Subject: Sets of three home service robots for our training league

Hello,

We run home service contests and lend equipment to school clubs and teaching workshops. We need ten sets a year. A set is three separate wheeled robots without arms, each driven by a laptop that rides on it. The workshops repair them with hand tools and plain machines.

The first robot carries 20 kg of goods. The second carries 3 kg and watches a room with its depth camera 800 to 1,000 mm above the floor. The third carries 5 kg and talks to seated people, so the middle of its face screen belongs 950 to 1,200 mm up.

All three work indoors on dry, hard floors, turn on the spot with their load and cross 10 mm door sills. They should reach 0.4 m/s, halt within 0.3 m of a press on the emergency stop, and keep all wheels down when they start and stop. Each must fit a storage bay 550 x 550 mm and 1,400 mm high, and weigh at most 35 kg empty, for two people to lift.

They run on 12 V for two hours, with the laptops on their own batteries. One type of charger must suit all three. The goods robot's batteries must come out without tools.

We supply:
- one 11.6 inch laptop (280 x 192 mm) for the goods robot and two 14 inch ones (330 x 228 mm)
- three depth cameras, 280 mm wide, 12 V 12 W
- a face monitor, 282 x 168 mm, VESA 75, 12 V 18 W
- two webcams with 1/4-20 sockets and two microphones with 21 mm barrels

Regards,
League equipment office

The designer's answer:

## Three jobs, three load cases

I call the robots Rover (20 kg of goods), Frame (room watcher) and Tower (face). I budget 58.5 kg for the set, but the pieces add up to 28.0, 11.9 and 25.0 kg, so I size the drives for the heavier figures.

- **Rover, loaded, 48 kg:** turning on the spot. A tyre carries 118 N on average and grips with 94 N at a friction of 0.8.
- **Frame, loaded, 14.9 kg:** turning, and staying upright with its sensors high.
- **Tower, loaded, 30 kg:** pushing small front wheels over a sill, and being pulled backward.

## Which wheels drive

| Choice | Taken | Alternative, and why it loses |
|---|---|---|
| Rover | four driven wheels, steered by skidding | Two driven wheels behind 75 mm castors: a 10 mm sill needs a push of 201 N, where the two tyres grip with 204 N. |
| Rover's motors | beside the axles, through a gear pair | In line with the axles: two 142 mm motors need 284 mm, and there are 166 mm between the motor plates. |
| Frame | four wheels straight on gearmotor shafts | Separate axles and bearings: the load doesn't need them. |
| Tower | two driven wheels behind, two castors in front | Four driven wheels: each would need 3.0 N·m just to turn, with two more motors. |

## Rover: turning 48 kg on the spot

Wheelbase is 270 mm and track 402 mm. In a turn, a wheel needs 94 N × sin(atan(135/201)) × 0.111 m = 5.8 N·m. Each motor gives 4.2 N·m; a 26:42 gear pair raises that to 6.5 N·m at the wheel after losses, with 10 N·m at peak. A toothed belt ties front and rear axles, so the motor of an unloaded wheel still helps.

The gear centres are 42.5 mm apart. That sets left and right motors 85 mm apart, so each motor's 45 mm can passes beside the other's 52 mm gearbox. Motor pilots and dowelled plates locate the gears, so nobody has to set them. I estimate 670 MPa on the flanks at peak, so they are hardened and greased.

The batteries sit at the back. Goods go 60 mm ahead of the deck's middle and balance them.

## Frame: height without weight

Four angle posts, 30 x 30 x 2 mm, carry two clear shelves and a top plate at 836 mm. A closed sheet box would hide the laptop and add weight high up. The camera's lenses are about 895 mm above the floor.

The front wheels carry 39 N each, the rear ones less. Turning takes 1.2 N·m at a front wheel (0.8 × 39 N × sin(atan(145/185)) × 0.0625 m), and the motors are rated at 1.8 N·m. Wheel load and side scrub bend the 8 mm shaft with 39 N × 40 mm + 25 N × 62.5 mm = 3.1 N·m, or about 62 MPa at the motor's face and 68 at the flat. Doubled for the notch, that stays below the 200 MPa or so that turning steel bears.

## Tower: sills and backward pulls

At a 10 mm sill the castors carry (245 × 107 + 49 × 118)/(241 + 0.93 × 37.5) = 116 N. They need a push of 0.93 × 116 = 108 N, which is 4.0 N·m a wheel. The worm gearmotors are rated at 4.5 N·m, and the tyres grip with 142 N.

On its drive wheels alone, Tower would fall backward past atan(107/284) = 21°. Two rollers stand 92 mm behind the drive axle, 15 mm clear of the floor. They touch down at 10° and move the limit to atan(199/319) = 32°.

Three boxes are stacked: one for the electrics, one for the laptop and a lit red one on top. A 25 mm square tube carries the face monitor, with its middle at 1,065 mm.

## Ten sets a year: no moulds or dies

| Pieces | Material | Process, and what it asks |
|---|---|---|
| Hull, deck, floors, walls, brackets | aluminium 5052-H32, 2 to 4 mm | laser and brake; inside radius 2 mm on 2 mm sheet, 4 mm on 3 mm |
| Rack posts, ledges, mast, cleats | aluminium 6063-T6 angle and tube | sawn and drilled; straight cuts |
| Bearing housings, shelf posts, bushes | aluminium 6061-T6 | turned |
| Tower's bearing blocks | aluminium 6061-T6 | milled |
| Axles, idler stubs | steel C45 | turned, bearing seats ground |
| Gears, pinions | steel C45 | turned, hobbed, hardened |
| Clear shelves, top plate, red panes | acrylic, 4 and 3 mm | laser; flat |
| Battery contacts | phosphor bronze, 0.8 mm | laser and brake, silvered |
| Sensor mast, microphone holder, contact hood | PA12 | printed |
| Circuit boards | FR4 | etched and fitted |

Screws through acrylic tighten on metal bushes, so only a rubber washer presses the sheet. The two under the sensor mast have wide steel washers instead.

Bought parts include wheels, castors, gearmotors, belts, pulleys, 6202 bearings, encoders, batteries, switches and stop buttons.

## Power, stopping and leads

Rover has three 12 V 7 Ah lead batteries and Tower two, each behind a 10 A fuse. Frame has a 6 Ah LiFePO4 pack, which takes the same 14.4 V charger. Rated motor currents are 4 × 5.5 = 22 A, 4 × 2 = 8 A and 2 × 6.5 = 13 A; the main breakers are 25, 10 and 25 A.

The stop button cuts the motor supply and lays the motors across resistors: 0.68 ohm on Rover, 27 ohm on the tall robots, which then brake with an estimated 0.22 g at most.

Holes for leads in sheet metal have grommets. Nine of the ten leads under Frame are tied to its floor. Tower's supply leads climb over tie mounts, clear of the laptop.

## Building and servicing

1. Press nuts and standoffs into the sheets.
2. Build each axle with its bearings as a cartridge, then fit it.
3. Rover: belts, gears and motors go in from above, then the tray, boards, hull panels, batteries, deck, shelves and wheels.
4. Frame: fit out the floor, rivet the motor rails to it and the posts to the rails, then add shelves and head.
5. Tower: drives and electrics on the floor plate, then the boxes from the bottom up.

Two thumb screws open Rover's battery door. The batteries slide in under spring contacts, so there are no plugs. Four plugs in the hull's floor give access to the gears for fresh grease.

## Check against the brief

| Target | Verdict |
|---|---|
| 20, 3 and 5 kg, turning on the spot | Met for torque: Rover 5.8 of 6.5 N·m, Frame 1.2 of 1.8; Tower's castors swivel. Met for strength: at mid-span the load bends a 100 mm strip of Rover's deck with 196 N × 246 mm/4/150 mm³ = 80 MPa, where it yields at 130; the same sum gives 7 of 10 MPa for Frame's acrylic shelf and 70 of 130 for Tower's laptop shelf. |
| Camera 800 to 1,000 mm; face 950 to 1,200 mm | Met: about 895 and 1,065 mm. |
| 10 mm sill | Met by calculation; Tower is the worst, with 4.0 of 4.5 N·m. |
| 0.4 m/s | Met: 0.76, 0.50 and 0.50 m/s unloaded; rolling drag on a hard floor takes a few per cent. |
| Halt in 0.3 m | To be tested; I estimate 0.2 m for loaded Rover and less for the others. |
| Wheels stay down | Met for driven starts and stops: 0.15 g, while a wheel lifts at 0.52, 0.35 and 0.30 g. Rover's emergency stop is to be tested: empty, it may begin at 0.76²/0.2 × 48/28 = 5.0 m/s², or 0.50 g. If a wheel lifts, it needs a larger brake resistor. |
| 550 x 550 x 1,400 mm | Met: Rover 490 x 500 mm, Frame about 439 x 455 with its cable loops, Tower about 394 x 469; the tallest is about 1,240. |
| 35 kg each | Met: 28.0 kg at most. |
| Two hours at 12 V | To be tested. Lead batteries emptied in two hours give about three quarters of their nominal charge, so the robots may average about 7.9, 3 and 5.3 A. Tower is tightest: its camera, face monitor and light take 2.8 A of the 5.3, which leaves 2.5 A for motors rated at 13 A. If that runs short, it needs larger batteries. |
| One charger type | Met: the same socket on each, for 14.4 V and 2 A. |
| Batteries out without tools | Met: two thumb screws and spring contacts. |
| Repair with hand tools and plain machines | Met for screws, blind rivets and bearings; hardened gears, boards and printed pieces must be kept as spares. |
| Your equipment fits | Met as drawn: laptop shelves of 280 x 300 mm or more, VESA 75 holes, 1/4-20 screws and 21.3 mm microphone rings. |

Weak spots that stay open:
- Rover and Frame have no holding brake. Loaded Rover would creep down a 1 in 8 ramp, at an estimated 0.1 m/s or less. If the league has ramps, which I must ask, both need brakes.
- Rover's gears need grease every 100 hours, which the workshops must plan for.
- The open lid of Frame's laptop reaches 9 mm past the tyres and would meet a door frame first. A lean of 31° instead of 34° would keep it inside.
- The robots are heavier than budgeted, by 6.4 kg a set, so the budget must rise.

design.py (build123d, millimetres) builds the pieces and their assembly, and ends with product, the parts list, where each made piece names the folder of its shop programs. Its other words: bodies: what moves as one, the first standing still; joins: how the copies of a body hold; joints: a tree, each at 0 in the pose drawn; couples: gears, screws, belts and cables; rolls: how it runs on the floor; order: each copy with the way it comes from, and how far; show: about six seconds of the product at work; along: threaded on before the wire is fixed; carries: the load of its use; yearly: how many are made in a year; spec: the ratings, loads, sizes and flows of such a product; drives: what moves each axis; tools: tool points with their payload; harnesses: wires and cables with their ends, holds and runs, cut to length; tolerances: datums, sizes and fits that matter, by piece. Part 1 of 4:

FILE: design.py
"""Three home service robots that stand side by side: Rover (red), Frame (aluminium rack) and Tower (orange and silver).

Chassis pieces are drawn about their robot's middle on the floor, front toward -y. Round pieces are drawn about z.
"""
import math

from build123d import *


CUT = Mode.SUBTRACT
UP, DOWN, RIGHT, LEFT, BACK, FRONT = (0, 0, 1), (0, 0, -1), (1, 0, 0), (-1, 0, 0), (0, 1, 0), (0, -1, 0)
BOTH = (-1, 1)


def seat(point, out):
    """A place on a face, its z pointing out of the face."""
    return Location(Plane(origin=point, x_dir=RIGHT if out[2] else UP, z_dir=out))


def behind(seats, grip):
    """The places on the far side of a stack, for nuts."""
    return [s * Pos(0, 0, -grip) * Rot(180, 0, 0) for s in seats]


def within(places, seats):
    return [p * s for p in places for s in seats]


def circle_of(pitch_d, angles, z=0, out=UP):
    return [Rot(0, 0, a) * seat((pitch_d / 2, 0, z), out) for a in angles]


def corners(dx, dy, z=0, out=UP):
    return [seat((i * dx / 2, j * dy / 2, z), out) for i in BOTH for j in BOTH]


# ---------------------------------------------------------------- sizes shared by the three
ROVER, FRAME, TOWER = Pos(-681, 155, 0), Pos(-8, 148, 0), Pos(691, 15, 0)
SHEET, PLATE, LEAF_T = 2, 3, 0.8
BEND_R = {LEAF_T: 2, SHEET: 2, PLATE: 4}
CLEAR = {3: 3.4, 4: 4.5, 5: 5.5, 6: 6.6}
CLINCH = {3: 4.2, 4: 5.4, 5: 6.4}
RIVET_HOLE, STANDOFF_HOLE, INSERT_D = 4.2, 4.2, 5
GROMMET_HOLE, GROMMET_BORE, GROMMET_D, GROMMET_LIP = 30, 24, 37, 2.2
STOP_HOLE, SWITCH_HOLE, CHARGE_HOLE = 22.3, 9.7, 12.2  # the stop button's is that of IEC 60947-5-1
PAD_T, CARD_T = 2, 0.5
FOAM_T, FOAM_GAP = 6, 4  # the pads on the batteries are drawn free and squeezed by a third
# Screws through acrylic tighten on a flanged bush, metal to metal. A rubber washer under the flange, drawn free and squeezed by a fifth,
# holds the sheet with under 2 MPa, and the wide hole lets it grow
BUSH_D, BUSH_BORE, BUSH_FLANGE, BUSH_FLANGE_T, BUSH_HOLE, RUBBER_T, RUBBER_GAP = 6, 4.2, 12, 1, 7.5, 2, 1.6
BUSH_TOP = Pos(0, 0, RUBBER_GAP + BUSH_FLANGE_T)
FLAT, SET_L = 1, 6  # depth of the flats on the motor shafts; length of their set screws
STANDOFF_H, BOARD_T = 10, 1.6
MOTOR_BOARD, CONTROLLER = (160, 110), (80, 60)
MOTOR_BOARD_HOLES, CONTROLLER_HOLES = corners(150, 100, BOARD_T), corners(70, 50, BOARD_T)
BATTERY, BATTERY_PLAY = (65, 151, 94), 2  # 12 V 7 Ah block, sold within 1 mm each way, and the room left for it
STRAP_W, STRAP_T = 20, 1.5
TIE_SLOT, TIE_PITCH, MOUNT_W, MOUNT_H = (3, 6), 10, 19, 5  # the two slots of a bridge for a cable tie; a self-adhesive tie mount
TAB_X, TAB_Y, TAB_Z = 22, 50, 99  # tips of its 6.3 mm tabs
CAMERA_W, CAMERA_D, CAMERA_Z, CAMERA_H, TILT_Z, TILT = 280, 62, 38, 38, 45, 27
LENS_X, LENS_D, LAMP_X, LAMP_D = (-63, -15, 10), 16, -38, 4
LAPTOP_H, LID_T, PORT_Y, REAR_PORTS = 18, 7, (-55, -80), (95, 120)
HUB, HUB_PORTS = (100, 22, 16), (-38, -19, 0, 19, 38)
MIC_D, MIC_BARREL, FOAM_D, FOAM_L = 21, 60, 40, 105

# axle cartridge of Rover and Tower: z runs outward from the circlip's groove
AXLE_D, COLLAR_D, TAIL_D = 15, 19, 8
PRESS, SLIDE = 0.01, 0.03  # bearings are pressed on m5 seats; gear, pulley and wheel slide on by hand, and the bearings pass over their seats
SEAT_D, HUB_SEAT_D, SEAT_L = AXLE_D + PRESS, AXLE_D - SLIDE, 10.5
BEARING_D, BEARING_W, INNER_Z, LIP_D, LIP_T = 35, 11, 1.6, 30, 2  # 6202
GROOVE_D = 37  # DIN 472, 35 x 1.5
KEY_W, KEY_L, KEY_FLOOR, KEYWAY_TOP = 5, 25, 4.5, 9.8  # DIN 6885
HUB_L = 30

# ---------------------------------------------------------------- Rover
WHEELBASE, TRACK, TYRE_D, TYRE_W, RIM_D = 270, 402, 222, 88, 116
AXLE_Z = TYRE_D / 2
HULL_X, HULL_FRONT, HULL_BACK, HULL_Z, DECK_Z, HULL_LIP = 135, -175, 225, 75, 257, 19
INSIDE_X, DECK_TOP = HULL_X - PLATE, DECK_Z + PLATE
LAP_PLAY = 0.5  # a side, between the tub and the panels that slide into it: 0.3 for the folds and 0.14 for two coats of powder
LAP_X = INSIDE_X - LAP_PLAY
NOSE_X, NOSE_Y, BROW_Z, LAP_Y = 76, -220, 208, -160
NOSE = [(NOSE_X, NOSE_Y), (LAP_X, -180), (LAP_X, LAP_Y)]
BROW, BROW_TIP = [(52, -234), (98, -214), *NOSE[1:]], -240
BROW_TAB, BROW_TAB_HOLE = 20, 13  # two tabs carry the deck's nose
GRILLE_D, GRILLE_Z = 46, 138
PORT_X, PORT_Z, PORT_COVER = -36, 104, (62, 32)
DECK_END, DECK_EDGE = 250, [(187, -137), (187, 20), (162, 42), (162, 215)]
PANEL, PANEL_Y = (190, 86), -13
POST_D, POST_L, STUD_L = 12, 150, 10
POSTS = [(i * 110, y) for i in BOTH for y in (-135, 125)]
SHELF, SHELF_Y = (280, 300), -5
SHELF_Z = (DECK_TOP + POST_L, DECK_TOP + 2 * POST_L + SHEET)
ROVER_LAPTOP = (280, 192, 44)  # width, depth, lean of the lid
HOUSING_D, FLANGE_D, FLANGE_T, SPIGOT_D, SPIGOT_L, ROVER_LIP = 44, 62, 8, 40, 2.5, 40
MODULE, GEAR_TEETH, PINION_TEETH, BACKLASH = 1.25, 42, 26, 0.15  # the pair runs free with its centres 0.4 off
GEAR_Z, GEAR_W, PULLEY_Z, PULLEY_L, ROVER_TAIL = -40, 10, -28.4, 20, (-69, -43.5)
PULLEY_TEETH, BELT_PITCH, BELT_W, BELT_BACK, SHIM_T = 30, 5, 15, 1.2, 2  # HTD 5M
PULLEY_R = PULLEY_TEETH * BELT_PITCH / (2 * math.pi)
IDLER_D, IDLER_BORE, IDLER_W, IDLER_FOOT, IDLER_TRAVEL = 32, 12, 15.9, 7.5, 12  # a 3201 bearing on the belt's back, set in a slot
DIP, DIP_R = math.radians(11.15), IDLER_D / 2 + BELT_BACK  # the upper run's slope, which takes up a 695 mm belt
IDLER_Z = AXLE_Z + (PULLEY_R + DIP_R - WHEELBASE / 2 * math.sin(DIP)) / math.cos(DIP)
PINION_Z, PINION_HUB, PINION_W, PINION_HUB_D, PINION_SCREW_Z = 3.5, 8, 10, 22, 4.5
CENTRES = MODULE * (GEAR_TEETH + PINION_TEETH) / 2
MOTOR_X, MOTOR_D, CAN_D, MOTOR_L, MOTOR_PILOT, MOTOR_SHAFT, FOOT_X = 83, 52, 45, 142, 32, 12, 71
# A motor plate's feet, and the tabs that carry the tray, leave room for its own gearboxes and for the other side's motors to pass
PLATE_Y, PLATE_FEET, PLATE_TABS, DOWEL_D = (-160, 200), ((-152, 66), (119, 200)), ((-152, -120), (-65, 66), (119, 150)), 3.5
TRAY_Z, TRAY_X, TRAY_FRONT, BATTERY_Y, BATTERY_PITCH = 140, 107, -176, 70, 70.5
LANES = [k * BATTERY_PITCH for k in (-1, 0, 1)]
STOP_TOP, TONGUE_W, TONGUE_L = 205, 20, 8  # the tongues end short of the terminals
CONTACT_BOARD, CONTACT_BOARD_Z, CONTACT_ROW, LEAF_W = (200, 56), 194, 21, 12
LEAF_Y, LEAF_Z = BATTERY_Y - STANDOFF_H, CONTACT_BOARD_Z + CONTACT_ROW
GUARD_X, GUARD_Y, GUARD_Z, GUARD_T = 101, (56, 106), (208, 252), 2  # the room inside the hood over the leaves, and its wall
GUARD_LEDGE, GUARD_TIES = ((75, GUARD_X + GUARD_T), (14, GUARD_Y[0])), [Pos(x, 21, GUARD_Z[0] + GUARD_T) for x in (84, 94)]
PAYLOAD_Y = -60  # the free deck between the front posts and the stop button; a load there balances the batteries

SIDES = [Rot(0, 0, 180), Rot(0, 0, 0)]  # the left drive is the right one turned round
STATIONS = [(i, j) for i in BOTH for j in BOTH]  # left front, left rear, right front, right rear
AXLES = [seat((i * HULL_X, j * WHEELBASE / 2, AXLE_Z), (i, 0, 0)) for i, j in STATIONS]
MOTORS = [seat((i * MOTOR_X, j * WHEELBASE / 2 + i * CENTRES, AXLE_Z), (i, 0, 0)) for i, j in STATIONS]
SHAFTS = within(MOTORS, [Rot(0, 0, 180 / PINION_TEETH)])
ENCODERS = within(AXLES[1:3], [Pos(0, 0, MOTOR_X - HULL_X) * Rot(0, 0, 45)])
BELTS = within(SIDES, [Location(Plane((HULL_X + PULLEY_Z + PULLEY_L / 2, -WHEELBASE / 2, AXLE_Z), BACK, RIGHT))])
FLANGE_HOLES = circle_of(52, (45, 135, 225, 315), -PLATE, DOWN)
MOTOR_HOLES = circle_of(40, (45, 135, 225, 315), PLATE)
ENCODER_L, ENCODER_HOLES = 11, circle_of(38, (0, 180), -PLATE, DOWN)
ENCODER_SCREW = Rot(0, 0, 45) * seat((TAIL_D / 2 + 4, 0, -ENCODER_L - 3.5), RIGHT)
IDLER_SLOTS = [seat((i * HULL_X, 0, IDLER_Z), (i, 0, 0)) for i in BOTH]
NOSE_SCREWS = [seat((i * HULL_X, -167.5, z), (i, 0, 0)) for i in BOTH for z in (92, 192)]
BROW_SCREWS = [seat((i * HULL_X, -167.5, z), (i, 0, 0)) for i in BOTH for z in (219, 238)]
REAR_SCREWS = [seat((i * HULL_X, 211, z), (i, 0, 0)) for i in BOTH for z in (100, 232)]
DOOR_SCREWS = [seat((i * 117, HULL_BACK + PLATE, 194.5), BACK) for i in BOTH]
PORT_SCREWS = [seat((PORT_X + i * 24, NOSE_Y - SHEET, PORT_Z), FRONT) for i in BOTH]
FOOT_SCREWS = [seat((i * FOOT_X, i * y, HULL_Z), DOWN) for i in BOTH for y in (-140, 0, 180)]
DOWELS = [seat((i * FOOT_X, i * y, HULL_Z), DOWN) for i in BOTH for y in (-100, 140)]
TRAY_SCREWS = [seat((i * FOOT_X, y, TRAY_Z + SHEET), UP) for i in BOTH for y in (-140, 30)]
STOP_RIVETS = [seat((i * 45, BATTERY_Y - 14, TRAY_Z + 2 * SHEET), UP) for i in BOTH]
WING_RIVETS = [seat((i * TRAY_X, y, TRAY_Z + 12), (i, 0, 0)) for i in BOTH for y in (28, 58)]
DECK_SCREWS = [seat((i * 123, y, DECK_TOP), UP) for i in BOTH for y in (-155, 20, 195)]
BROW_TABS = [Location(Plane((i * (x0 + x1) / 2, (y0 + y1) / 2, DECK_Z), (x1 - x0, i * (y1 - y0), 0), UP)) for i in BOTH for (x0, y0), (x1, y1) in [BROW[:2]]]
TAB_SCREWS = within(BROW_TABS, [Pos(0, BROW_TAB_HOLE, PLATE)])
PANEL_SCREWS = [seat((x, PANEL_Y + j * 36, DECK_TOP + PLATE), UP) for x in (-80, 0, 80) for j in BOTH]
POST_SCREWS = [seat((x, y, DECK_Z), DOWN) for x, y in POSTS]
TRAY_GROMMETS = [seat((i * 28, 22, TRAY_Z + SHEET), UP) for i in BOTH]
GREASE_HOLE, GREASE_PORTS = 12, corners(2 * (HULL_X + GEAR_Z) + GEAR_W, WHEELBASE, HULL_Z, DOWN)  # one under each axle gear
DECK_GROMMET = seat((88, 50, DECK_TOP), UP)
ROVER_STOP = seat((-41, 48, DECK_TOP), UP)
ROVER_SWITCH, ROVER_CHARGE = seat((-HULL_X, 0, 215), LEFT), seat((-HULL_X, -35, 228), LEFT)
ROVER_BOARDS = [Pos(x, y, TRAY_Z + STANDOFF_H) * Rot(0, 0, 90) for x, y in ((-45, -92), (55, -95))]
# The batteries slide in terminals first, each under a pair of leaves. One that is put in the other way round touches nothing.
ROVER_BATTERIES = [Pos(x, BATTERY_Y + BATTERY[1] / 2, TRAY_Z + SHEET) * Rot(0, 0, 180) for x in LANES]
LANE_PINS = [Pos(i * BATTERY_PITCH / 2, y, TRAY_Z) for i in BOTH for y in (90, 150, 210)]
CONTACT_BOARD_AT = Pos(0, LEAF_Y, CONTACT_BOARD_Z) * Rot(90, 0, 0)
CONTACT_BOARD_HOLES = [seat((x, j * CONTACT_ROW, BOARD_T), UP) for x in LANES for j in BOTH]
LEAF_HOLES = [seat((x + i * TAB_X, CONTACT_ROW, BOARD_T), UP) for x in LANES for i in BOTH]  # minus, then plus
LEAVES = [Pos(hole.position.X, LEAF_Y, LEAF_Z) for hole in LEAF_HOLES]
CONTACT_SCREWS, LEAF_SCREWS = within([CONTACT_BOARD_AT], CONTACT_BOARD_HOLES), within([CONTACT_BOARD_AT], LEAF_HOLES)
GUARD_SCREWS = within(CONTACT_SCREWS[1::2], [Pos(0, 0, LEAF_Y - BOARD_T - GUARD_Y[0] + GUARD_T)])  # the board's upper row
ROVER_CAMERA = Pos(15, -85, SHELF_Z[0] + SHEET + PAD_T)
ROVER_HUB = Pos(118, 40, SHELF_Z[0] + SHEET + PAD_T) * Rot(0, 0, -90)
ROVER_PC = Pos(0, -118, SHELF_Z[1] + SHEET + PAD_T) * Rot(0, 0, 180)

# ---------------------------------------------------------------- Frame
RACK_X, RACK_Y, RACK_Z, RACK_TOP, RACK_ANGLE = 145, 198, 25, 830, 30  # over the posts
FLOOR_Z, FLOOR_LIP, BELLY_W = 100, 22, 120
LEDGE_Z, LEDGE_ANGLE, ACRYLIC = (241, 700), 20, 4
SHELF_RAIL_Z = (662, 700)
SMALL_BASE, SMALL_TRACK, SMALL_D, SMALL_W = 290, 370, 125, 60
SMALL_MOTOR_D, SMALL_CAN_D, SMALL_MOTOR_L, SMALL_PILOT = 42, 36, 120, 25
HEX_Z, HEX_BODY, HEX_BODY_D, HEX_L, HEX_AF, HEX_PLAY, HEX_BORE = 7, 18, 18, 7, 12, 0.1, 16  # 12 mm wheel hexagon
HEX_SCREWS = [seat((TAIL_D / 2 - FLAT + SET_L, 0, z), RIGHT) for z in (4.5, 11.5)]

SMALL_MOTORS = [Location(Plane((i * RACK_X, j * SMALL_BASE / 2, SMALL_D / 2), (0, j, 0), (i, 0, 0))) for i, j in STATIONS]
SMALL_MOTOR_HOLES = circle_of(35, (45, 135, 225, 315), PLATE)
RAIL_ROWS = (RACK_Z + 13, FLOOR_Z - 13)


def on_ends(x, heights):
    return [seat((i * x, j * (RACK_Y + SHEET), z), (0, j, 0)) for j in BOTH for i in BOTH for z in heights]


def on_sides(x, y, heights):
    return [seat((i * x, j * y, z), (i, 0, 0)) for i in BOTH for j in BOTH for z in heights]


CORNER_RIVETS, PAN_RIVETS = on_ends(131, RAIL_ROWS), on_ends(46, RAIL_ROWS)
SIDE_RIVETS = on_sides(RACK_X + PLATE, 182, RAIL_ROWS) + on_sides(RACK_X + PLATE, 70, RAIL_ROWS[1:])
LEDGE_RIVETS = [s for z in LEDGE_Z for s in on_sides(RACK_X, 182, [z - 11])]
RAIL_RIVETS = on_ends(133, (sum(SHELF_RAIL_Z) / 2, RACK_TOP - 9))
LEDGE_SCREWS = [s for z in LEDGE_Z for s in corners(264, 344, z + ACRYLIC)]
SPARE_HOLES = on_ends(131, (130, 180))
TOP_Z, TOP_W = RACK_TOP + SHEET + ACRYLIC, 350
TOP_SCREWS = corners(200, 378, TOP_Z)
FLOOR_GROMMETS = [seat((x, y, FLOOR_Z), UP) for x, y in ((-50, 105), (-97, 105), (105, -75))]
# Bridges in the floor, (x, y, turn), hold the leads up under it; their ties are threaded before the boards go on
FLOOR_TIES = {lead: [Pos(x, y, FLOOR_Z) * Rot(0, 0, turn) for x, y, turn in spots] for lead, spots in {
    "left front motor": [(-55, 45, 180), (-47, -65, 180)], "right front motor": [(-25, 50, 210), (47, -65, 180)], "right rear motor": [(12, 90, -90)],
    "left rear encoder": [(95, -46, 0), (5, 65, 45)], "right rear encoder": [(115, -46, 0), (40, 65, 20)], "left front encoder": [(22, -92, 90)], "right front encoder": [(60, -108, 90)],
    "switch": [(-50, 138, -90)], "charge": [(-60, 158, -90), (-12, 162, -90)]}.items()}
SHELF_HOLE, TOP_HOLE = (0, -70), (50, -55)  # cable ways
FRAME_STOP = seat((5, 160, TOP_Z), UP)  # struck downward, behind the camera and close to the rear rail
FRAME_SWITCH, FRAME_CHARGE = [seat((x, RACK_Y + SHEET, 62.5), BACK) for x in (0, 26)]
FRAME_BOARDS = [Pos(x, y, FLOOR_Z - SHEET + STANDOFF_H) * Rot(0, 0, a) for x, y, a in ((-65, 0, 90), (40, -115, 180))]
PACK, PACK_AT = (135, 72, 35), Pos(68, -2, FLOOR_Z)
FRAME_CAMERA = Pos(0, -152, TOP_Z + PAD_T)
FRAME_PC, FRAME_LAPTOP = Pos(-100, 0, LEDGE_Z[1] + ACRYLIC + PAD_T) * Rot(0, 0, 90), (330, 228, 34)
FRAME_HUB = Pos(45, -182, LEDGE_Z[1] + ACRYLIC + PAD_T)
STALK_AT, CROSSBAR_Z, WEBCAM_X, WEBCAM_Z, WEBCAM = Pos(5, -70, TOP_Z), 58, 51, 122, (40, 34, 32)
STALK_FOOT = 6
STALK_SCREWS = [seat((i * 18, 0, STALK_FOOT), UP) for i in BOTH]
WEBCAMS = [Pos(i * WEBCAM_X, 0, WEBCAM_Z) for i in BOTH]
STALK_MIC = Pos(0, -22, 54) * Rot(0, 0, -90)
RING_D, RING_Z = 33, (28, 56)  # the holder's ring, along the microphone
RING_SCREW = seat((MIC_D / 2 + 6, 0, sum(RING_Z) / 2), RIGHT)

# ---------------------------------------------------------------- Tower
HALF, BASE_Z, BAY_Z, BOX_Z, LID_Z = 195, 100, 260, 610, 890
SKIN = HALF - SHEET
BED_Z, BED_T, BED = BASE_Z + SHEET, 4, 380  # floor plate
BED_TOP = BED_Z + BED_T
FLANGE, BAY_ANGLE, BOX_ANGLE, PANE_T, CLEAT_HOLE = 25, 25, 20, 3, 16
WINDOWS = [((-170, -25), (130, BAY_Z + 5)), ((-6, 72), (148, 240))]
VENT_X, VENT_Z = 131, 192
DESK_Z, VALANCE_Z = 280, 553
CASTOR_D, CASTOR_W, CASTOR_TRAIL, FORK_W = 75, 32, 22, 60
DRIVE_D, DRIVE_W, DRIVE_X, DRIVE_Y = 150, 32, 133, 118
BLOCK_X, BLOCK_W, BLOCK_DROP, BLOCK_THREAD, TOWER_LIP, TOWER_TAIL, FLAT_END = 83, 60, 21, 13, 30, (-13.5, -1), -5
# The worm motors' cans stand up through the floor, the left one behind the axle and the right one ahead of it
WORM_X, WORM_SHAFT, WORM_PILOT, WORM_CIRCLE, WORM_THREAD = 41, 10, 22, 50.8, 12  # three M6 on a wiper motor's 50.8 circle
WORM_BOX_D, WORM_BOX, WORM_OFFSET, WORM_CAN_D, WORM_CAN, WORM_WELL = 68, (-33, -5), 27, 52, (40, 122), (100, 112)
COUPLING_Z, COUPLING_L, COUPLING_D, COUPLING_HUB, COUPLING_SET_L = -36.5, 33, 30, 10, 10
# The anti-tip rollers clear a 13 mm sill and touch down at 10 degrees, half of the tilt at which Tower would fall without them
ROLLER_D, ROLLER_X, ROLLER_Y, ROLLER_LIFT, ROLLER_GAP, ROLLER_FORK_TOP = 50, 70, 210, 15, 28, 190
ROLLER_Z, BACK_LIP = ROLLER_LIFT + ROLLER_D / 2, 105
MAST, MAST_Y, MAST_TOP = 25, -35, 1150
MAST_FRONT = MAST_Y - MAST / 2
FACE, FACE_Z, VESA = (282, 20, 168), 1065, 75  # VESA 75, four M4
HEAD_Z, HEAD_X, HEAD_Y, EAR_H, SPEAKER = 1152, 107, MAST_Y - 54, 36, (170, 32, 22)
SIGNS = {"large": (136, 92), "wide": (118, 38), "small": (88, 42)}

CASTORS = [Pos(i * 130, -145, BED_Z) for i in BOTH]
CASTOR_HOLES = corners(46, 68, -2.5, DOWN)
CASTOR_AXLE = seat((0, CASTOR_TRAIL, CASTOR_D / 2 - BED_Z), RIGHT)
BLOCKS = [seat((i * BLOCK_X, DRIVE_Y, DRIVE_D / 2), (i, 0, 0)) for i in BOTH]
BLOCK_HOLES = [seat((BED_TOP - DRIVE_D / 2, j * 24, z), RIGHT) for j in BOTH for z in (5, 22)]
WORMS = [seat((i * WORM_X, DRIVE_Y, DRIVE_D / 2), (i, 0, 0)) for i in BOTH]
WORM_HOLES = circle_of(WORM_CIRCLE, (60, 180, 300), PLATE)
BRACKETS = within([Pos(0, DRIVE_Y, 0)], SIDES)
BRACKET_HOLES = [seat((WORM_X + 22, j * 28, BED_Z - PLATE), DOWN) for j in BOTH]
COUPLING_SCREWS = [seat((WORM_SHAFT / 2 - FLAT + COUPLING_SET_L, 0, z), RIGHT) for z in (COUPLING_HUB / 2, COUPLING_L - COUPLING_HUB / 2)]
DRIVE_AXLES = [Location(Plane((i * BLOCK_X, DRIVE_Y, DRIVE_D / 2), FRONT, (i, 0, 0))) for i in BOTH]
BED_SCREWS = [seat((i * 179, y, BASE_Z), DOWN) for i in BOTH for y in (-150, -50, 50, 150)]
LIP_SCREWS = [seat((i * 92, 179, BASE_Z), DOWN) for i in BOTH]
ROLLER_FORKS = [Pos(i * ROLLER_X, 0, 0) for i in BOTH]
ROLLER_AXLE = seat((0, ROLLER_Y, ROLLER_Z), RIGHT)
ROLLER_BOLT = ROLLER_AXLE * Pos(0, 0, ROLLER_GAP / 2 + SHEET)
FORK_RIVETS = [seat((0, HALF + SHEET, z), BACK) for z in (118, 148, 178)]
BED_GROMMETS = [seat((x, -68, BED_TOP), UP) for x in (35, 80)]
CELLS_Y, CELL_X, FUSE_HOLDER = 12, BATTERY[1] / 2, (36, 14, 26)  # the batteries lie end to end, between castors and drive wheels
CELLS = within([Pos(0, CELLS_Y, BED_TOP)], SIDES)
TOWER_BATTERIES = within(CELLS, [Pos(CELL_X, 0, 0) * Rot(0, 0, -90)])
BATTERY_STRAPS = within(CELLS, [Pos(x, 0, 0) for x in (25, 96)])
BATTERY_CLEATS = within(CELLS, [Pos(BATTERY[1] + FOAM_GAP, 0, 0)])
FUSE_HOLDERS = within(CELLS, [Pos(56, TAB_X, BATTERY[2] + PAD_T)])
BATTERY_RIVETS = within(BATTERY_CLEATS, [seat((CLEAT_HOLE, 0, SHEET), UP)])
TOWER_BOARDS = [Pos(x, y, BED_Z + STANDOFF_H) * Rot(0, 0, a) for x, y, a in ((-45, -107, 90), (57, -137, 0))]


def on_front(x, heights, ends=(-1,)):
    return [seat((i * x, j * HALF, z), (0, j, 0)) for j in ends for i in BOTH for z in heights]


BASE_SCREWS = on_front(179, (116, 244), BOTH)
BAY_ROWS = (BAY_Z + 40, BOX_Z - 40)
PANEL_RIVETS = on_sides(HALF, 180, BAY_ROWS) + on_front(180, BAY_ROWS, (1,))
FRONT_RIVETS = on_front(180, (BAY_Z + 13, VALANCE_Z + 9, BOX_Z - 13))
DESK_RIVETS = on_sides(SKIN, 100, [DESK_Z - 10])
BAY_SCREWS, BOX_SCREWS = corners(358, 240, BAY_Z + SHEET), corners(358, 240, BOX_Z + SHEET)
BOX_EAR, BOX_ROWS = 44, (13, 36)  # floor and lid have an ear behind each post; its two rivets keep the box square, with 18 N m a corner
BOX_RIVETS = on_sides(HALF, 183, [BOX_Z + z for z in BOX_ROWS]) + on_sides(HALF, 183, [LID_Z - z for z in BOX_ROWS])
PANE_ROWS = (BOX_Z + 71, LID_Z - 71)
FRONT_PANE_SCREWS, REAR_PANE_HOLES = on_front(181, PANE_ROWS), on_front(181, PANE_ROWS, (1,))
SIDE_PANE_SCREWS = on_sides(HALF, 181, (BOX_Z + 57, LID_Z - 57))
PANE_SCREWS = FRONT_PANE_SCREWS + SIDE_PANE_SCREWS
REAR_PANE_SCREWS = within(REAR_PANE_HOLES, [Pos(0, 0, PANE_T)])
CLEATS = [Pos(0, MAST_Y, z) * Rot(flip, 0, turn) * Pos(MAST / 2, 0, 0) for z, flip in ((BOX_Z + SHEET, 0), (LID_Z - SHEET, 180)) for turn in (0, 180)]
MAST_RIVETS = within(CLEATS, [seat((SHEET, 0, CLEAT_HOLE), RIGHT)])
CLEAT_RIVETS = within(CLEATS, [seat((CLEAT_HOLE, 0, -SHEET), DOWN)])
HEAD_RIVETS = [seat((0, MAST_FRONT - SHEET, FACE_Z + k * 40), FRONT) for k in (-1, 0, 1)]
FACE_AT = Pos(0, MAST_FRONT - SHEET, FACE_Z)
VESA_HOLES = [seat((i * VESA / 2, SHEET, j * VESA / 2), BACK) for i in BOTH for j in BOTH]
SPEAKER_AT = Pos(0, MAST_Y - 36, HEAD_Z + SHEET)
SPEAKER_HOLES = [seat((i * 60, 0, -SHEET), DOWN) for i in BOTH]
PREAMP_AT, PREAMP = SPEAKER_AT * Pos(-62, 0, SPEAKER[2] + PAD_T), (64, 30, 22)
HOLDER_AT, HOLDER_SCREW = Pos(0, MAST_Y, MAST_TOP), seat((0, MAST / 2, -12), BACK)
HOLDER_MIC = Pos(0, 0, 46) * Rot(72, 0, 0) * Pos(0, 0, -sum(RING_Z) / 2)
DESK_GROMMET = seat((150, 125, DESK_Z), UP)
BOX_GROMMETS = [seat((0, MAST_Y + 45, z), UP) for z in (BOX_Z + SHEET, LID_Z)]
# Tie mounts: two under the floor for the drives' leads, then four on the way up to the light box
TIE_MOUNTS = [seat((0, 25, BED_Z), DOWN), seat((60, 10, BED_Z), DOWN), seat((SKIN, 20, 238), LEFT),
              *[seat((SKIN - SHEET, 145, z), LEFT) * Rot(0, 0, -90) for z in (370, 510)], seat((80, 60, BOX_Z), DOWN) * Rot(0, 0, 55)]
TOWER_STOP = seat((VENT_X, -HALF, VENT_Z), FRONT)
TOWER_SWITCH, TOWER_CHARGE = seat((-95, HALF, 225), BACK), seat((-135, HALF, 225), BACK)
TOWER_CAMERA = Pos(25, -140, LID_Z + PAD_T)
TOWER_PC, TOWER_LAPTOP = Pos(0, 45, DESK_Z + PAD_T), (330, 228, 8)
TOWER_HUB = Pos(-125, -110, LID_Z + PAD_T) * Rot(0, 0, -90)
RECEIVER_AT, RECEIVER = Pos(-166, -110, LID_Z + PAD_T), (40, 30, 28)
STRIP_AT, STRIP_L = Pos(0, MAST_FRONT, BOX_Z + 45), 225


# ---------------------------------------------------------------- features
def span(half):
    return (-half, half)


def mirrored(points):
    """An outline from left to right, from its right half."""
    return [(-x, y) for x, y in points[::-1] if x] + list(points)


def block(x, y, z, mode=Mode.ADD):
    with Locations((sum(x) / 2, sum(y) / 2, sum(z) / 2)):
        Box(abs(x[1] - x[0]), abs(y[1] - y[0]), abs(z[1] - z[0]), mode=mode)


def rod(d, z0, z1, places=(Pos(),), mode=Mode.ADD):
    with Locations(*within(places, [Pos(0, 0, (z0 + z1) / 2)])):
        Cylinder(d / 2, abs(z1 - z0), mode=mode)


def holes(d, seats, depth=8):
    rod(d, -depth, 0, seats, CUT)


def outline(points, plane=Plane.XY, r=0):
    with BuildSketch(plane) as sketch:
        with BuildLine():
            Polyline(*points, close=True)
        make_face()
        if r:
            fillet(sketch.vertices(), r)
    return sketch.sketch


def turned(points, mode=Mode.ADD, r=0):
    """Revolves an outline of (diameter, z) about z."""
    revolve(outline([(d / 2, z) for d, z in points], Plane.XZ, r), Axis.Z, mode=mode)


def slab(w, d, r, z0, z1, at=(0, 0), plane=Plane.XY, mode=Mode.ADD):
    with BuildSketch(plane.offset(z0)) as sketch:
        with Locations(at):
            RectangleRounded(w, d, r)
    extrude(sketch.sketch, z1 - z0, dir=plane.z_dir, mode=mode)


def hexagon(across, z0, z1, mode=Mode.ADD):
    with BuildSketch(Plane.XY.offset(z0)) as sketch:
        RegularPolygon(across / 2, 6, major_radius=False)
    extrude(sketch.sketch, z1 - z0, mode=mode)


def beside(points, t):
    """The line that runs t to the left of the given one."""
    ways = [(Vector(b) - Vector(a)).normalized() for a, b in zip(points, points[1:])]
    normals = [Vector(-w.Y, w.X) for w in ways]
    shifts = [(a + b) * (t / (1 + a.dot(b))) for a, b in zip(normals[:1] + normals, normals + normals[-1:])]
    return [(x + s.X, y + s.Y) for (x, y), s in zip(points, shifts)]


def bent(points, t, along, reach):
    """Folded sheet: one face runs through the points, the metal lies to their left, the folds run along an axis over reach."""
    plane, way = {"x": (Plane.YZ, RIGHT), "y": (Plane.XZ, BACK), "z": (Plane.XY, UP)}[along]
    other = beside(points, t)
    with BuildSketch(Plane(Vector(way) * reach[0], plane.x_dir, plane.z_dir)) as section:
        add(outline(points + other[::-1]))
        for a, b, c, twin in zip(points, points[1:], points[2:], other[1:]):
            turns_left = (Vector(b) - Vector(a)).cross(Vector(c) - Vector(b)).Z > 0
            for corner, outside in ((b, turns_left), (twin, not turns_left)):
                fillet(section.vertices().sort_by_distance((*corner, 0))[0], BEND_R[t] + t * outside)
    extrude(section.sketch, reach[1] - reach[0], dir=way)


def channel(half, web, tips):
    """The outside of a U whose web lies at one level and whose tips lie at another."""
    points = mirrored([(half, web), (half, tips)])
    return points if tips > web else points[::-1]


def swapped(points):
    return [(b, a) for a, b in points[::-1]]


def angle_bar(leg, corner, ways, along, reach):
    """Equal angle, 2 mm thick: its heel at corner, its legs pointing by the signs in ways."""
    plane, way = {"x": (Plane.YZ, RIGHT), "y": (Plane.XZ, BACK), "z": (Plane.XY, UP)}[along]
    section = [(0, 0), (leg, 0), (leg, SHEET), (SHEET, SHEET), (SHEET, leg), (0, leg)]
    points = [(corner[0] + ways[0] * u, corner[1] + ways[1] * v) for u, v in section]
    extrude(outline(points, Plane(Vector(way) * reach[0], plane.x_dir, plane.z_dir)), reach[1] - reach[0], dir=way)


def keyed_bore(z0, z1):
    rod(AXLE_D, z0, z1, mode=CUT)
    block((0, KEYWAY_TOP), span(KEY_W / 2), (z0, z1), CUT)


def lead_in(d, z, way, size=0.5):
    turned([(0, z), (d + 2 * size, z), (d, z + way * size), (0, z + way * size)], CUT)


def drilled(d, z, depth):
    """A blind hole down the axis from z, with its drill point; a negative depth runs up."""
    turned([(0, z), (d, z), (d, z - depth), (0, z - depth - math.copysign(0.18 * d, depth))], CUT)


def gear_outline(teeth):
    """Involute teeth at 20 degrees, one of them on +x."""
    pitch, pressure = MODULE * teeth / 2, math.radians(20)
    base, root, tip = pitch * math.cos(pressure), pitch - 1.25 * MODULE, pitch + MODULE
    involute = lambda a: math.tan(a) - a
    half = lambda r: (math.pi * MODULE / 2 - BACKLASH) / (2 * pitch) + involute(pressure) - involute(math.acos(min(base / r, 1)))
    polar = lambda r, a: (r * math.cos(a), r * math.sin(a))
    radii = [root + (tip - root) * k / 5 for k in range(6)]
    with BuildSketch() as sketch:
        with BuildLine():
            for k in range(teeth):
                a, step = 2 * math.pi * k / teeth, 2 * math.pi / teeth
                for side in BOTH:
                    Spline(*[polar(r, a + side * half(r)) for r in radii])
                ThreePointArc(polar(tip, a - half(tip)), polar(tip, a), polar(tip, a + half(tip)))
                ThreePointArc(polar(root, a + half(root)), polar(root, a + step / 2), polar(root, a + step - half(root)))
        make_face()
    return sketch.sketch


def key_at(z):
    return Location(Plane((KEY_FLOOR, 0, z), UP, RIGHT))


GEAR_KEY, ROVER_KEY, TOWER_KEY = key_at(GEAR_Z + 2 + KEY_L / 2), key_at(ROVER_LIP + HUB_L / 2), key_at(TOWER_LIP + HUB_L / 2)


def key_seats(places):
    with BuildSketch(*places) as slots:
        SlotOverall(KEY_L, KEY_W)
    extrude(slots.sketch, KEY_W, mode=CUT)


def bearing_bore(lip):
    """Seat for two 6202 bearings between a lip and a circlip."""
    rod(BEARING_D, -SPIGOT_L, lip, mode=CUT)
    rod(LIP_D, lip, lip + LIP_T, mode=CUT)
    rod(GROOVE_D, 0, INNER_Z, mode=CUT)
    lead_in(BEARING_D, -SPIGOT_L, 1)


def axle_outline(tail_d, tail, lip):
    """(diameter, z) from the tail to the wheel's end, which stops 0.5 short of the hub's face. The press seats end inside their bearings."""
    collar, end = (INNER_Z + BEARING_W, lip - BEARING_W), lip + HUB_L - 0.5
    steps = (collar[0] - SEAT_L, collar[1] + SEAT_L)
    return [(tail_d - 1, tail[0]), (tail_d, tail[0] + 0.5), (tail_d, tail[1]), (AXLE_D - 1, tail[1]), (HUB_SEAT_D, tail[1] + 0.5), (HUB_SEAT_D, steps[0]), (SEAT_D, steps[0]), (SEAT_D, collar[0]),
            (COLLAR_D, collar[0]), (COLLAR_D, collar[1]), (SEAT_D, collar[1]), (SEAT_D, steps[1]), (HUB_SEAT_D, steps[1]), (HUB_SEAT_D, end - 0.5), (AXLE_D - 1, end)]


def solid_of(profile):
    turned([(0, profile[0][1]), *profile, (0, profile[-1][1])])


def strap_slots(places, across, t):
    for x, y, z in (place.position for place in places):
        for j in BOTH:
            slab(STRAP_W + 4, 4, 1, z - t, z, (x, y + j * (across / 2 + 2)), mode=CUT)


def tie_bridges(places, t):
    """The cable runs along each place's y."""
    with BuildSketch(*places) as slots:
        with GridLocations(TIE_PITCH, 0, 2, 1):
            RectangleRounded(*TIE_SLOT, 1)
    for face in slots.sketch.faces():
        extrude(face, -t, mode=CUT)


def board_holes(boards):
    return within(boards[:1], MOTOR_BOARD_HOLES) + within(boards[1:], CONTROLLER_HOLES)


# ---------------------------------------------------------------- Rover: made pieces
def make_hull_tub():
    with BuildPart() as tub:
        bent(mirrored([(HULL_X, HULL_Z), (HULL_X, DECK_Z), (HULL_X - HULL_LIP, DECK_Z)]), PLATE, "y", (HULL_FRONT, HULL_BACK))
        tongue = mirrored([(NOSE_X - 1, NOSE_Y + 2.5), (LAP_X - 6, HULL_FRONT - 4), (LAP_X - 6, HULL_FRONT)])
        extrude(outline(tongue, Plane.XY.offset(HULL_Z)), PLATE, dir=UP)
        holes(SPIGOT_D + 0.2, AXLES)
        holes(CLEAR[4], within(AXLES, FLANGE_HOLES) + NOSE_SCREWS + BROW_SCREWS + REAR_SCREWS)
        holes(CLEAR[4], FOOT_SCREWS)
        holes(GREASE_HOLE, GREASE_PORTS)
        holes(DOWEL_D, DOWELS)
        holes(CLINCH[4], DECK_SCREWS)
        with BuildSketch(*IDLER_SLOTS):
            SlotCenterToCenter(IDLER_TRAVEL, CLEAR[6])
        extrude(amount=-PLATE, mode=CUT)
        holes(SWITCH_HOLE, [ROVER_SWITCH])
        holes(CHARGE_HOLE, [ROVER_CHARGE])
    return tub.part


def stepped_ends(cheek, z):
    """Steps the ends of a front panel back at one edge, so that they pass inside the tub's folds."""
    (x0, y0), (x1, y1) = cheek
    with Locations(*[Location(Plane((i * x1, y1, z), (i * (x1 - x0), y1 - y0, 0), UP)) * Pos(12, 0, 0) for i in BOTH]):
        Box(40, 40, 16, mode=CUT)


def make_nose_panel():
    (x0, y0), (x1, y1) = NOSE[:2]
    with BuildPart() as nose:
        bent(mirrored(NOSE), SHEET, "z", (HULL_Z, BROW_Z - 0.5))
        stepped_ends(NOSE[:2], HULL_Z)
        for i in BOTH:  # a slotted round grille in each cheek
            with BuildSketch(Plane((i * (x0 + x1) / 2, (y0 + y1) / 2, GRILLE_Z), UP, (i * (y1 - y0), x0 - x1, 0))):
                for across in range(-18, 19, 6):
                    with Locations((0, across)):
                        SlotOverall(round(math.sqrt(GRILLE_D**2 - 4 * across**2)), 3)
            extrude(amount=-SHEET, mode=CUT)
        slab(34, 20, 2, -NOSE_Y - SHEET, -NOSE_Y, (PORT_X, PORT_Z), Plane.XZ, CUT)  # accessory port
        holes(CLINCH[3], PORT_SCREWS)
        holes(CLINCH[4], NOSE_SCREWS)
    return nose.part


def brow_tab():
    with BuildPart() as tab:
        bent([(BROW_TAB, 0), (0, 0), (0, -8)], SHEET, "x", span(BROW_TAB / 2))
    return tab.part


def make_brow():
    with BuildPart() as brow:
        bent(mirrored([(0, BROW_TIP), *BROW]), SHEET, "z", (BROW_Z, DECK_Z - 0.5))
        stepped_ends(BROW[1:3], DECK_Z)
        with Locations(*BROW_TABS):
            Box(BROW_TAB + 2 * SHEET, 10, 10, mode=CUT)  # bend reliefs
            add(brow_tab())
        holes(CLINCH[4], BROW_SCREWS + TAB_SCREWS)
    return brow.part


def make_brow_floor():
    with BuildPart() as floor:
        extrude(outline(beside(mirrored([(0, BROW_TIP), *BROW]), SHEET), Plane.XY.offset(BROW_Z), BEND_R[SHEET]), SHEET, dir=UP)
        block(span(HULL_X), (HULL_FRONT - 8, LAP_Y), (BROW_Z, DECK_Z), CUT)
    return floor.part


def make_port_cover():
    with BuildPart() as cover:
        slab(*PORT_COVER, 2, -NOSE_Y, SHEET - NOSE_Y, (PORT_X, PORT_Z), Plane.XZ)
        holes(CLEAR[3], PORT_SCREWS)
    return cover.part


def make_rear_panel():
    with BuildPart() as panel:
        bent(channel(LAP_X, HULL_BACK, HULL_BACK - 22), SHEET, "z", (HULL_Z + 8, DECK_Z - 8))
        block(span(HULL_X - HULL_LIP - 1), (HULL_BACK - SHEET, HULL_BACK), (HULL_Z + PLATE + 0.5, DECK_Z - 0.5))
        slab(2 * (TRAY_X - SHEET), 140, 2, -HULL_BACK, SHEET - HULL_BACK, (0, TRAY_Z + 70), Plane.XZ, CUT)  # open up to the deck, for the terminals
        holes(CLINCH[4], REAR_SCREWS + DOOR_SCREWS)
    return panel.part


def make_battery_door():
    with BuildPart() as door:
        slab(252, 123, 6, -HULL_BACK - PLATE, -HULL_BACK, (0, DOOR_SCREWS[0].position.Z), Plane.XZ)
        holes(CLEAR[4], DOOR_SCREWS)
    return door.part


def make_door_pad():
    with BuildPart() as pad:
        slab(180, 30, 2, 0, FOAM_T)
    return pad.part


def make_deck():
    with BuildPart() as deck:
        with BuildSketch(Plane.XY.offset(DECK_Z)) as plan:
            with BuildLine():
                for i in BOTH:
                    Polyline(*[(i * x, y) for x, y in DECK_EDGE])
                for (x, y), tip in ((DECK_EDGE[0], -DECK_END), (DECK_EDGE[-1], DECK_END)):
                    ThreePointArc((-x, y), (0, tip), (x, y))
            make_face()
            fillet(plan.vertices(), 6)
        extrude(amount=PLATE, dir=UP)
        slab(PANEL[0] - 30, PANEL[1] - 30, 6, DECK_Z, DECK_TOP, (0, PANEL_Y), mode=CUT)
        holes(CLEAR[4], DECK_SCREWS + TAB_SCREWS)
        holes(CLINCH[4], PANEL_SCREWS)
        holes(CLEAR[6], POST_SCREWS)
        holes(GROMMET_HOLE, [DECK_GROMMET])
        holes(STOP_HOLE, [ROVER_STOP])
    return deck.part


def make_access_panel():
    with BuildPart() as panel:
        slab(*PANEL, 4, DECK_TOP, DECK_TOP + PLATE, (0, PANEL_Y))
        holes(CLEAR[4], PANEL_SCREWS)
    return panel.part


def make_motor_plate():
    """Pilots locate the motors in it and two dowels locate it in the tub, so the gears need no setting."""
    web, tips, foot = MOTOR_X + PLATE, FOOT_X - 8, HULL_Z + PLATE
    with BuildPart() as plate:
        block((MOTOR_X, web), PLATE_Y, (foot + 8, TRAY_Z - 8))
        for reach in PLATE_FEET:
            bent([(tips, foot), (web, foot), (web, AXLE_Z)], PLATE, "y", reach)
        for reach in PLATE_TABS:
            bent([(web, AXLE_Z), (web, TRAY_Z), (tips, TRAY_Z)], PLATE, "y", reach)
        rod(MOTOR_PILOT + 0.2, 0, PLATE, MOTORS[2:], CUT)
        holes(CLEAR[5], within(MOTORS[2:], MOTOR_HOLES), PLATE)
        holes(TAIL_D + 3, AXLES[2:], HULL_X - MOTOR_X)
        holes(3, within(ENCODERS[1:], ENCODER_HOLES))
        holes(CLINCH[4], FOOT_SCREWS + within(SIDES, TRAY_SCREWS))
        holes(DOWEL_D, DOWELS)
    return plate.part


def make_battery_tray():
    with BuildPart() as tray:
        bent(channel(TRAY_X, TRAY_Z, TRAY_Z + 20), SHEET, "y", (TRAY_FRONT, HULL_BACK - 3))
        holes(CLEAR[4], TRAY_SCREWS)
        holes(RIVET_HOLE, STOP_RIVETS + WING_RIVETS)
        holes(GROMMET_HOLE, TRAY_GROMMETS)
        holes(STANDOFF_HOLE, board_holes(ROVER_BOARDS), 12)
        rod(STANDOFF_HOLE, 0, SHEET, LANE_PINS, CUT)
    return tray.part


def make_battery_stop():
    foot, face, lip = TRAY_Z + SHEET, BATTERY_Y, TRAY_Z + SHEET + BATTERY[2] + BATTERY_PLAY
    with BuildPart() as stop:
        bent([(face - 22, foot), (face, foot), (face, STOP_TOP)], SHEET, "x", span(TRAY_X - 10))
        bent(channel(TRAY_X - SHEET, face, face - 50), SHEET, "z", (foot + 4.5, STOP_TOP))  # wings brace it on the tray's sides
        for x in LANES:  # a tongue holds each battery down
            bent([(face, STOP_TOP), (face, lip), (face + TONGUE_L, lip)], SHEET, "x", (x - TONGUE_W / 2, x + TONGUE_W / 2))
        holes(RIVET_HOLE, STOP_RIVETS + WING_RIVETS)
        holes(STANDOFF_HOLE, CONTACT_SCREWS, 12)
    return stop.part


def make_battery_leaf():
    """Contact spring, drawn about its screw as it sits on a battery's tab. Its ramp lifts it onto the tab."""
    y, z = BATTERY_Y + BATTERY[1] / 2 - TAB_Y - 5.5 - LEAF_Y, TRAY_Z + SHEET + TAB_Z + 0.25 - LEAF_Z
    with BuildPart() as leaf:
        bent([(LEAF_T, -6), (LEAF_T, z + 3), (y, z), (y + 9, z + 8)], LEAF_T, "x", span(LEAF_W / 2))
        holes(CLEAR[3], [seat((0, 0, 0), FRONT)])
    return leaf.part


def make_contact_guard():
    """Insulating hood over the leaves and the batteries' tabs, which are live ahead of the fuses. Under the deck's grommet a ledge covers the fuse and takes the cables' ties."""
    outside, front, top = GUARD_X + GUARD_T, GUARD_Y[0] - GUARD_T, GUARD_Z[1] + GUARD_T
    over_batteries = TRAY_Z + SHEET + BATTERY[2] + BATTERY_PLAY
    with BuildPart() as guard:
        block(span(outside), (front, GUARD_Y[1]), (GUARD_Z[0], top))
        fillet(guard.edges().filter_by(Axis.X).group_by(Axis.Z)[-1].sort_by(Axis.Y)[0], 4)
        for x in LANES:  # a room for each battery's pair
            block((max(x - (BATTERY_PITCH - GUARD_T) / 2, -GUARD_X), min(x + (BATTERY_PITCH - GUARD_T) / 2, GUARD_X)), GUARD_Y, GUARD_Z, CUT)
        block(span(GUARD_X), GUARD_Y, (GUARD_Z[0], CONTACT_BOARD_Z + CONTACT_BOARD[1] / 2 + 1), CUT)
        block(span(outside), (BATTERY_Y - SHEET - 1, GUARD_Y[1]), (GUARD_Z[0], over_batteries), CUT)
        block(*GUARD_LEDGE, (GUARD_Z[0], GUARD_Z[0] + GUARD_T))
        tie_bridges(GUARD_TIES, GUARD_T)
        rod(8, front - LEAF_Y + BOARD_T, 0, GUARD_SCREWS)
        holes(CLEAR[3], GUARD_SCREWS)
        holes(24, [ROVER_STOP], STOP_DEPTH + 1)  # the stop button's plastic barrel and nut fill this notch
        holes(31, [ROVER_STOP], PLATE + 7)
    return guard.part


HOUSING = [(SPIGOT_D - 1, -SPIGOT_L), (SPIGOT_D, 0.5 - SPIGOT_L), (SPIGOT_D, 0), (FLANGE_D - 1, 0), (FLANGE_D, 0.5), (FLANGE_D, FLANGE_T - 0.5), (FLANGE_D - 1, FLANGE_T),
           (HOUSING_D, FLANGE_T), (HOUSING_D, ROVER_LIP + LIP_T - 1), (HOUSING_D - 2, ROVER_LIP + LIP_T)]


def make_bearing_housing():
    with BuildPart() as housing:
        solid_of(HOUSING)
        bearing_bore(ROVER_LIP)
        holes(4, FLANGE_HOLES, PLATE + FLANGE_T)
    return housing.part


CLIP_GROOVE, IDLER_GROOVE, CLIP_W, END_THREAD = 14.3, 11.5, 1.1, 16  # DIN 471, 15 x 1 and 12 x 1
CLIP_Z, IDLER_CLIP_Z, IDLER_SEAT = GEAR_Z - 0.2, IDLER_FOOT + IDLER_W, IDLER_BORE + PRESS
STUB = [(16, 0), (17, 0.5), (17, IDLER_FOOT), (IDLER_SEAT, IDLER_FOOT), (IDLER_SEAT, IDLER_CLIP_Z + 2.6), (IDLER_BORE - 1, IDLER_CLIP_Z + 3.1)]


def clip_groove(d, z):
    turned([(d, z), (COLLAR_D, z), (COLLAR_D, z + CLIP_W), (d, z + CLIP_W)], CUT)


def make_idler_stub():
    with BuildPart() as stub:
        solid_of(STUB)
        clip_groove(IDLER_GROOVE, IDLER_CLIP_Z)
        drilled(6, 0, -END_THREAD)
    return stub.part


def make_rover_axle():
    profile = axle_outline(TAIL_D, ROVER_TAIL, ROVER_LIP)
    with BuildPart() as axle:
        solid_of(profile)
        clip_groove(CLIP_GROOVE, CLIP_Z - CLIP_W)
        key_seats([GEAR_KEY, ROVER_KEY])
        drilled(6, profile[-1][1], END_THREAD)
    return axle.part


GEAR_HUB_D = 26


def make_axle_gear():
    """The flanks bear 670 MPa at peak torque, so they are hardened. They are phosphated and run in tacky grease, which at 0.2 m/s isn't thrown onto the belt."""
    length = PULLEY_Z - GEAR_Z
    with BuildPart() as gear:
        extrude(gear_outline(GEAR_TEETH), GEAR_W, dir=UP)
        rod(GEAR_HUB_D, GEAR_W, length)
        keyed_bore(0, length)
        lead_in(AXLE_D, length, -1)
    return gear.part


PINION_SCREW = seat((MOTOR_SHAFT / 2 - FLAT + SET_L, 0, PINION_SCREW_Z), RIGHT)

def make_motor_pinion():
    with BuildPart() as pinion:
        extrude(Pos(0, 0, PINION_HUB) * gear_outline(PINION_TEETH), PINION_W, dir=UP)
        rod(PINION_HUB_D, 0, PINION_HUB)
        rod(MOTOR_SHAFT, 0, PINION_HUB + PINION_W, mode=CUT)
        lead_in(MOTOR_SHAFT, 0, 1)
        rod(5, -8, 2, [PINION_SCREW], CUT)
    return pinion.part


POST = [(POST_D - 1, 0), (POST_D, 0.5), (POST_D, POST_L - 0.5), (POST_D - 1, POST_L), (4.6, POST_L), (4.6, POST_L + 2), (6, POST_L + 2),
        (6, POST_L + STUD_L - 0.7), (4.6, POST_L + STUD_L)]


def make_shelf_post():
    with BuildPart() as post:
        solid_of(POST)
        drilled(6, 0, -END_THREAD)
    return post.part


def make_top_shelf():
    with BuildPart() as shelf:
        slab(*SHELF, 4, 0, SHEET, (0, SHELF_Y))
        holes(CLEAR[6], [Pos(x, y, SHEET) for x, y in POSTS])
    return shelf.part


def make_camera_shelf():  # the same blank, anodised
    return make_top_shelf()


# ---------------------------------------------------------------- Frame: made pieces
def rack_post(i):
    with BuildPart() as post:
        angle_bar(RACK_ANGLE, (i * RACK_X, -RACK_Y), (-i, 1), "z", (RACK_Z, RACK_TOP))
        holes(RIVET_HOLE, CORNER_RIVETS + SIDE_RIVETS + LEDGE_RIVETS + RAIL_RIVETS + SPARE_HOLES)
    return post.part


def make_rack_post_left():
    return rack_post(-1)


def make_rack_post_right():
    return rack_post(1)


def make_front_rail():
    with BuildPart() as rail:
        slab(2 * (RACK_X + PLATE), FLOOR_Z - RACK_Z, 1, RACK_Y, RACK_Y + SHEET, (0, (FLOOR_Z + RACK_Z) / 2), Plane.XZ)
        holes(RIVET_HOLE, CORNER_RIVETS + PAN_RIVETS)
    return rail.part


def make_switch_rail():
    with BuildPart() as rail:
        add(make_front_rail(), rotation=(0, 0, 180))
        holes(SWITCH_HOLE, [FRAME_SWITCH])
        holes(CHARGE_HOLE, [FRAME_CHARGE])
    return rail.part


def make_motor_rail():
    with BuildPart() as rail:
        slab(2 * RACK_Y - 1, FLOOR_Z - RACK_Z, 1, RACK_X, RACK_X + PLATE, (0, (FLOOR_Z + RACK_Z) / 2), Plane.YZ)
        holes(RIVET_HOLE, SIDE_RIVETS)
        rod(SMALL_PILOT + 0.2, 0, PLATE, SMALL_MOTORS, CUT)
        holes(CLEAR[4], within(SMALL_MOTORS, SMALL_MOTOR_HOLES))
    return rail.part


def make_rack_floor():
    with BuildPart() as floor:
        block(span(RACK_X - 5), span(RACK_Y - 5), (FLOOR_Z - SHEET, FLOOR_Z))
        bent(channel(RACK_X, FLOOR_Z, FLOOR_Z - FLOOR_LIP), SHEET, "y", span(110))
        bent(channel(RACK_Y, FLOOR_Z, FLOOR_Z - FLOOR_LIP), SHEET, "x", span(110))
        holes(RIVET_HOLE, PAN_RIVETS + SIDE_RIVETS)
        holes(GROMMET_HOLE, FLOOR_GROMMETS)
        holes(STANDOFF_HOLE, board_holes(FRAME_BOARDS), 12)
        strap_slots([PACK_AT], PACK[1], SHEET)
        tie_bridges([place for places in FLOOR_TIES.values() for place in places], SHEET)
    return floor.part


def make_belly_strap():
    with BuildPart() as strap:
        bent(channel(RACK_Y, RACK_Z, RACK_Z + FLOOR_LIP - 2), SHEET, "x", span(BELLY_W / 2))
        holes(RIVET_HOLE, PAN_RIVETS)
    return strap.part


def make_ledge():
    with BuildPart() as ledge:
        angle_bar(LEDGE_ANGLE, (RACK_X - SHEET, LEDGE_Z[0]), (-1, -1), "y", span(RACK_Y - 4))
        holes(RIVET_HOLE, LEDGE_RIVETS)
        holes(CLEAR[4], LEDGE_SCREWS)
    return ledge.part


def make_shelf_rail():
    with BuildPart() as rail:
        slab(2 * RACK_X - 4, SHELF_RAIL_Z[1] - SHELF_RAIL_Z[0], 1, RACK_Y, RACK_Y + SHEET, (0, sum(SHELF_RAIL_Z) / 2), Plane.XZ)
        holes(RIVET_HOLE, RAIL_RIVETS)
    return rail.part


def make_top_rail():
    with BuildPart() as rail:
        angle_bar(LEDGE_ANGLE, (-RACK_Y - SHEET, RACK_TOP + SHEET), (1, -1), "x", span(RACK_X + PLATE))
        holes(RIVET_HOLE, RAIL_RIVETS)
        holes(CLEAR[4], TOP_SCREWS)
    return rail.part


def make_clear_shelf():
    with BuildPart() as shelf:
        slab(2 * RACK_X - 8, 2 * RACK_Y - 8, 4, LEDGE_Z[0], LEDGE_Z[0] + ACRYLIC)
        slab(32, 44, 6, LEDGE_Z[0], LEDGE_Z[0] + ACRYLIC, (96, RACK_Y - 4), mode=CUT)  # cable notch
        holes(GROMMET_HOLE, [Pos(*SHELF_HOLE, LEDGE_Z[0] + ACRYLIC)])
        holes(BUSH_HOLE, LEDGE_SCREWS)
    return shelf.part


def make_top_plate():
    with BuildPart() as plate:
        slab(TOP_W, 2 * (RACK_Y + SHEET), 3, TOP_Z - ACRYLIC, TOP_Z)
        slab(TOP_W - 2 * (RACK_X + PLATE), FRAME_LAPTOP[0] + 14, 4, TOP_Z - ACRYLIC, TOP_Z, (-TOP_W / 2, 0), mode=CUT)  # room for the laptop's lid
        holes(STOP_HOLE, [FRAME_STOP])
        holes(BUSH_HOLE, TOP_SCREWS)
        holes(CLEAR[4], within([STALK_AT], STALK_SCREWS), STALK_FOOT + ACRYLIC)
        slab(30, 50, 10, TOP_Z - ACRYLIC, TOP_Z, TOP_HOLE, mode=CUT)
    return plate.part


def bush_outline(t):
    """z = 0 is the face of acrylic t thick."""
    top = RUBBER_GAP + BUSH_FLANGE_T
    return [(BUSH_D, -t), (BUSH_D, RUBBER_GAP), (BUSH_FLANGE, RUBBER_GAP), (BUSH_FLANGE, top)]


def flanged_bush(t):
    with BuildPart() as bush:
        solid_of(bush_outline(t))
        holes(BUSH_BORE, [BUSH_TOP])
    return bush.part


def make_shelf_bush():
    return flanged_bush(ACRYLIC)


def make_pane_bush():
    return flanged_bush(PANE_T)


def microphone_ring(place):
    rod(RING_D, *RING_Z, [place])
    rod(MIC_D + 0.3, -5, MIC_BARREL, [place], CUT)
    rod(INSERT_D, -8, 2, [place * RING_SCREW], CUT)


def make_sensor_stalk():
    with BuildPart() as stalk:
        slab(50, 40, 4, 0, STALK_FOOT)
        slab(16, 16, 2, STALK_FOOT, STALK_MIC.position.Z + RING_Z[1])
        slab(2 * WEBCAM_X + 26, 18, 3, CROSSBAR_Z, CROSSBAR_Z + 14)
        for i in BOTH:
            slab(26, 18, 3, CROSSBAR_Z, WEBCAM_Z, (i * WEBCAM_X, 0))
        rod(13, CROSSBAR_Z - WEBCAM_Z, -4, WEBCAMS, CUT)
        holes(6.8, WEBCAMS)  # for 1/4-20 tripod screws
        microphone_ring(STALK_MIC)
        holes(CLEAR[4], STALK_SCREWS)
    return stalk.part


# ---------------------------------------------------------------- Tower: made pieces
def make_base_floor():
    with BuildPart() as floor:
        slab(BED, BED, 4, BED_Z, BED_TOP)
        for i in BOTH:
            slab(DRIVE_W + 8, DRIVE_D + 16, 5, BED_Z, BED_TOP, (i * DRIVE_X, DRIVE_Y + 10), mode=CUT)
        slab(*WORM_WELL, 20, BED_Z, BED_TOP, (0, DRIVE_Y), mode=CUT)
        holes(CLEAR[6], within(CASTORS, CASTOR_HOLES))
        holes(CLEAR[5], within(BLOCKS, BLOCK_HOLES))
        holes(CLINCH[5], BED_SCREWS + LIP_SCREWS + within(BRACKETS, BRACKET_HOLES))
        holes(RIVET_HOLE, BATTERY_RIVETS)
        strap_slots(BATTERY_STRAPS, BATTERY[0], BED_T)
        holes(GROMMET_HOLE, BED_GROMMETS)
        holes(STANDOFF_HOLE, board_holes(TOWER_BOARDS), 12)
    return floor.part
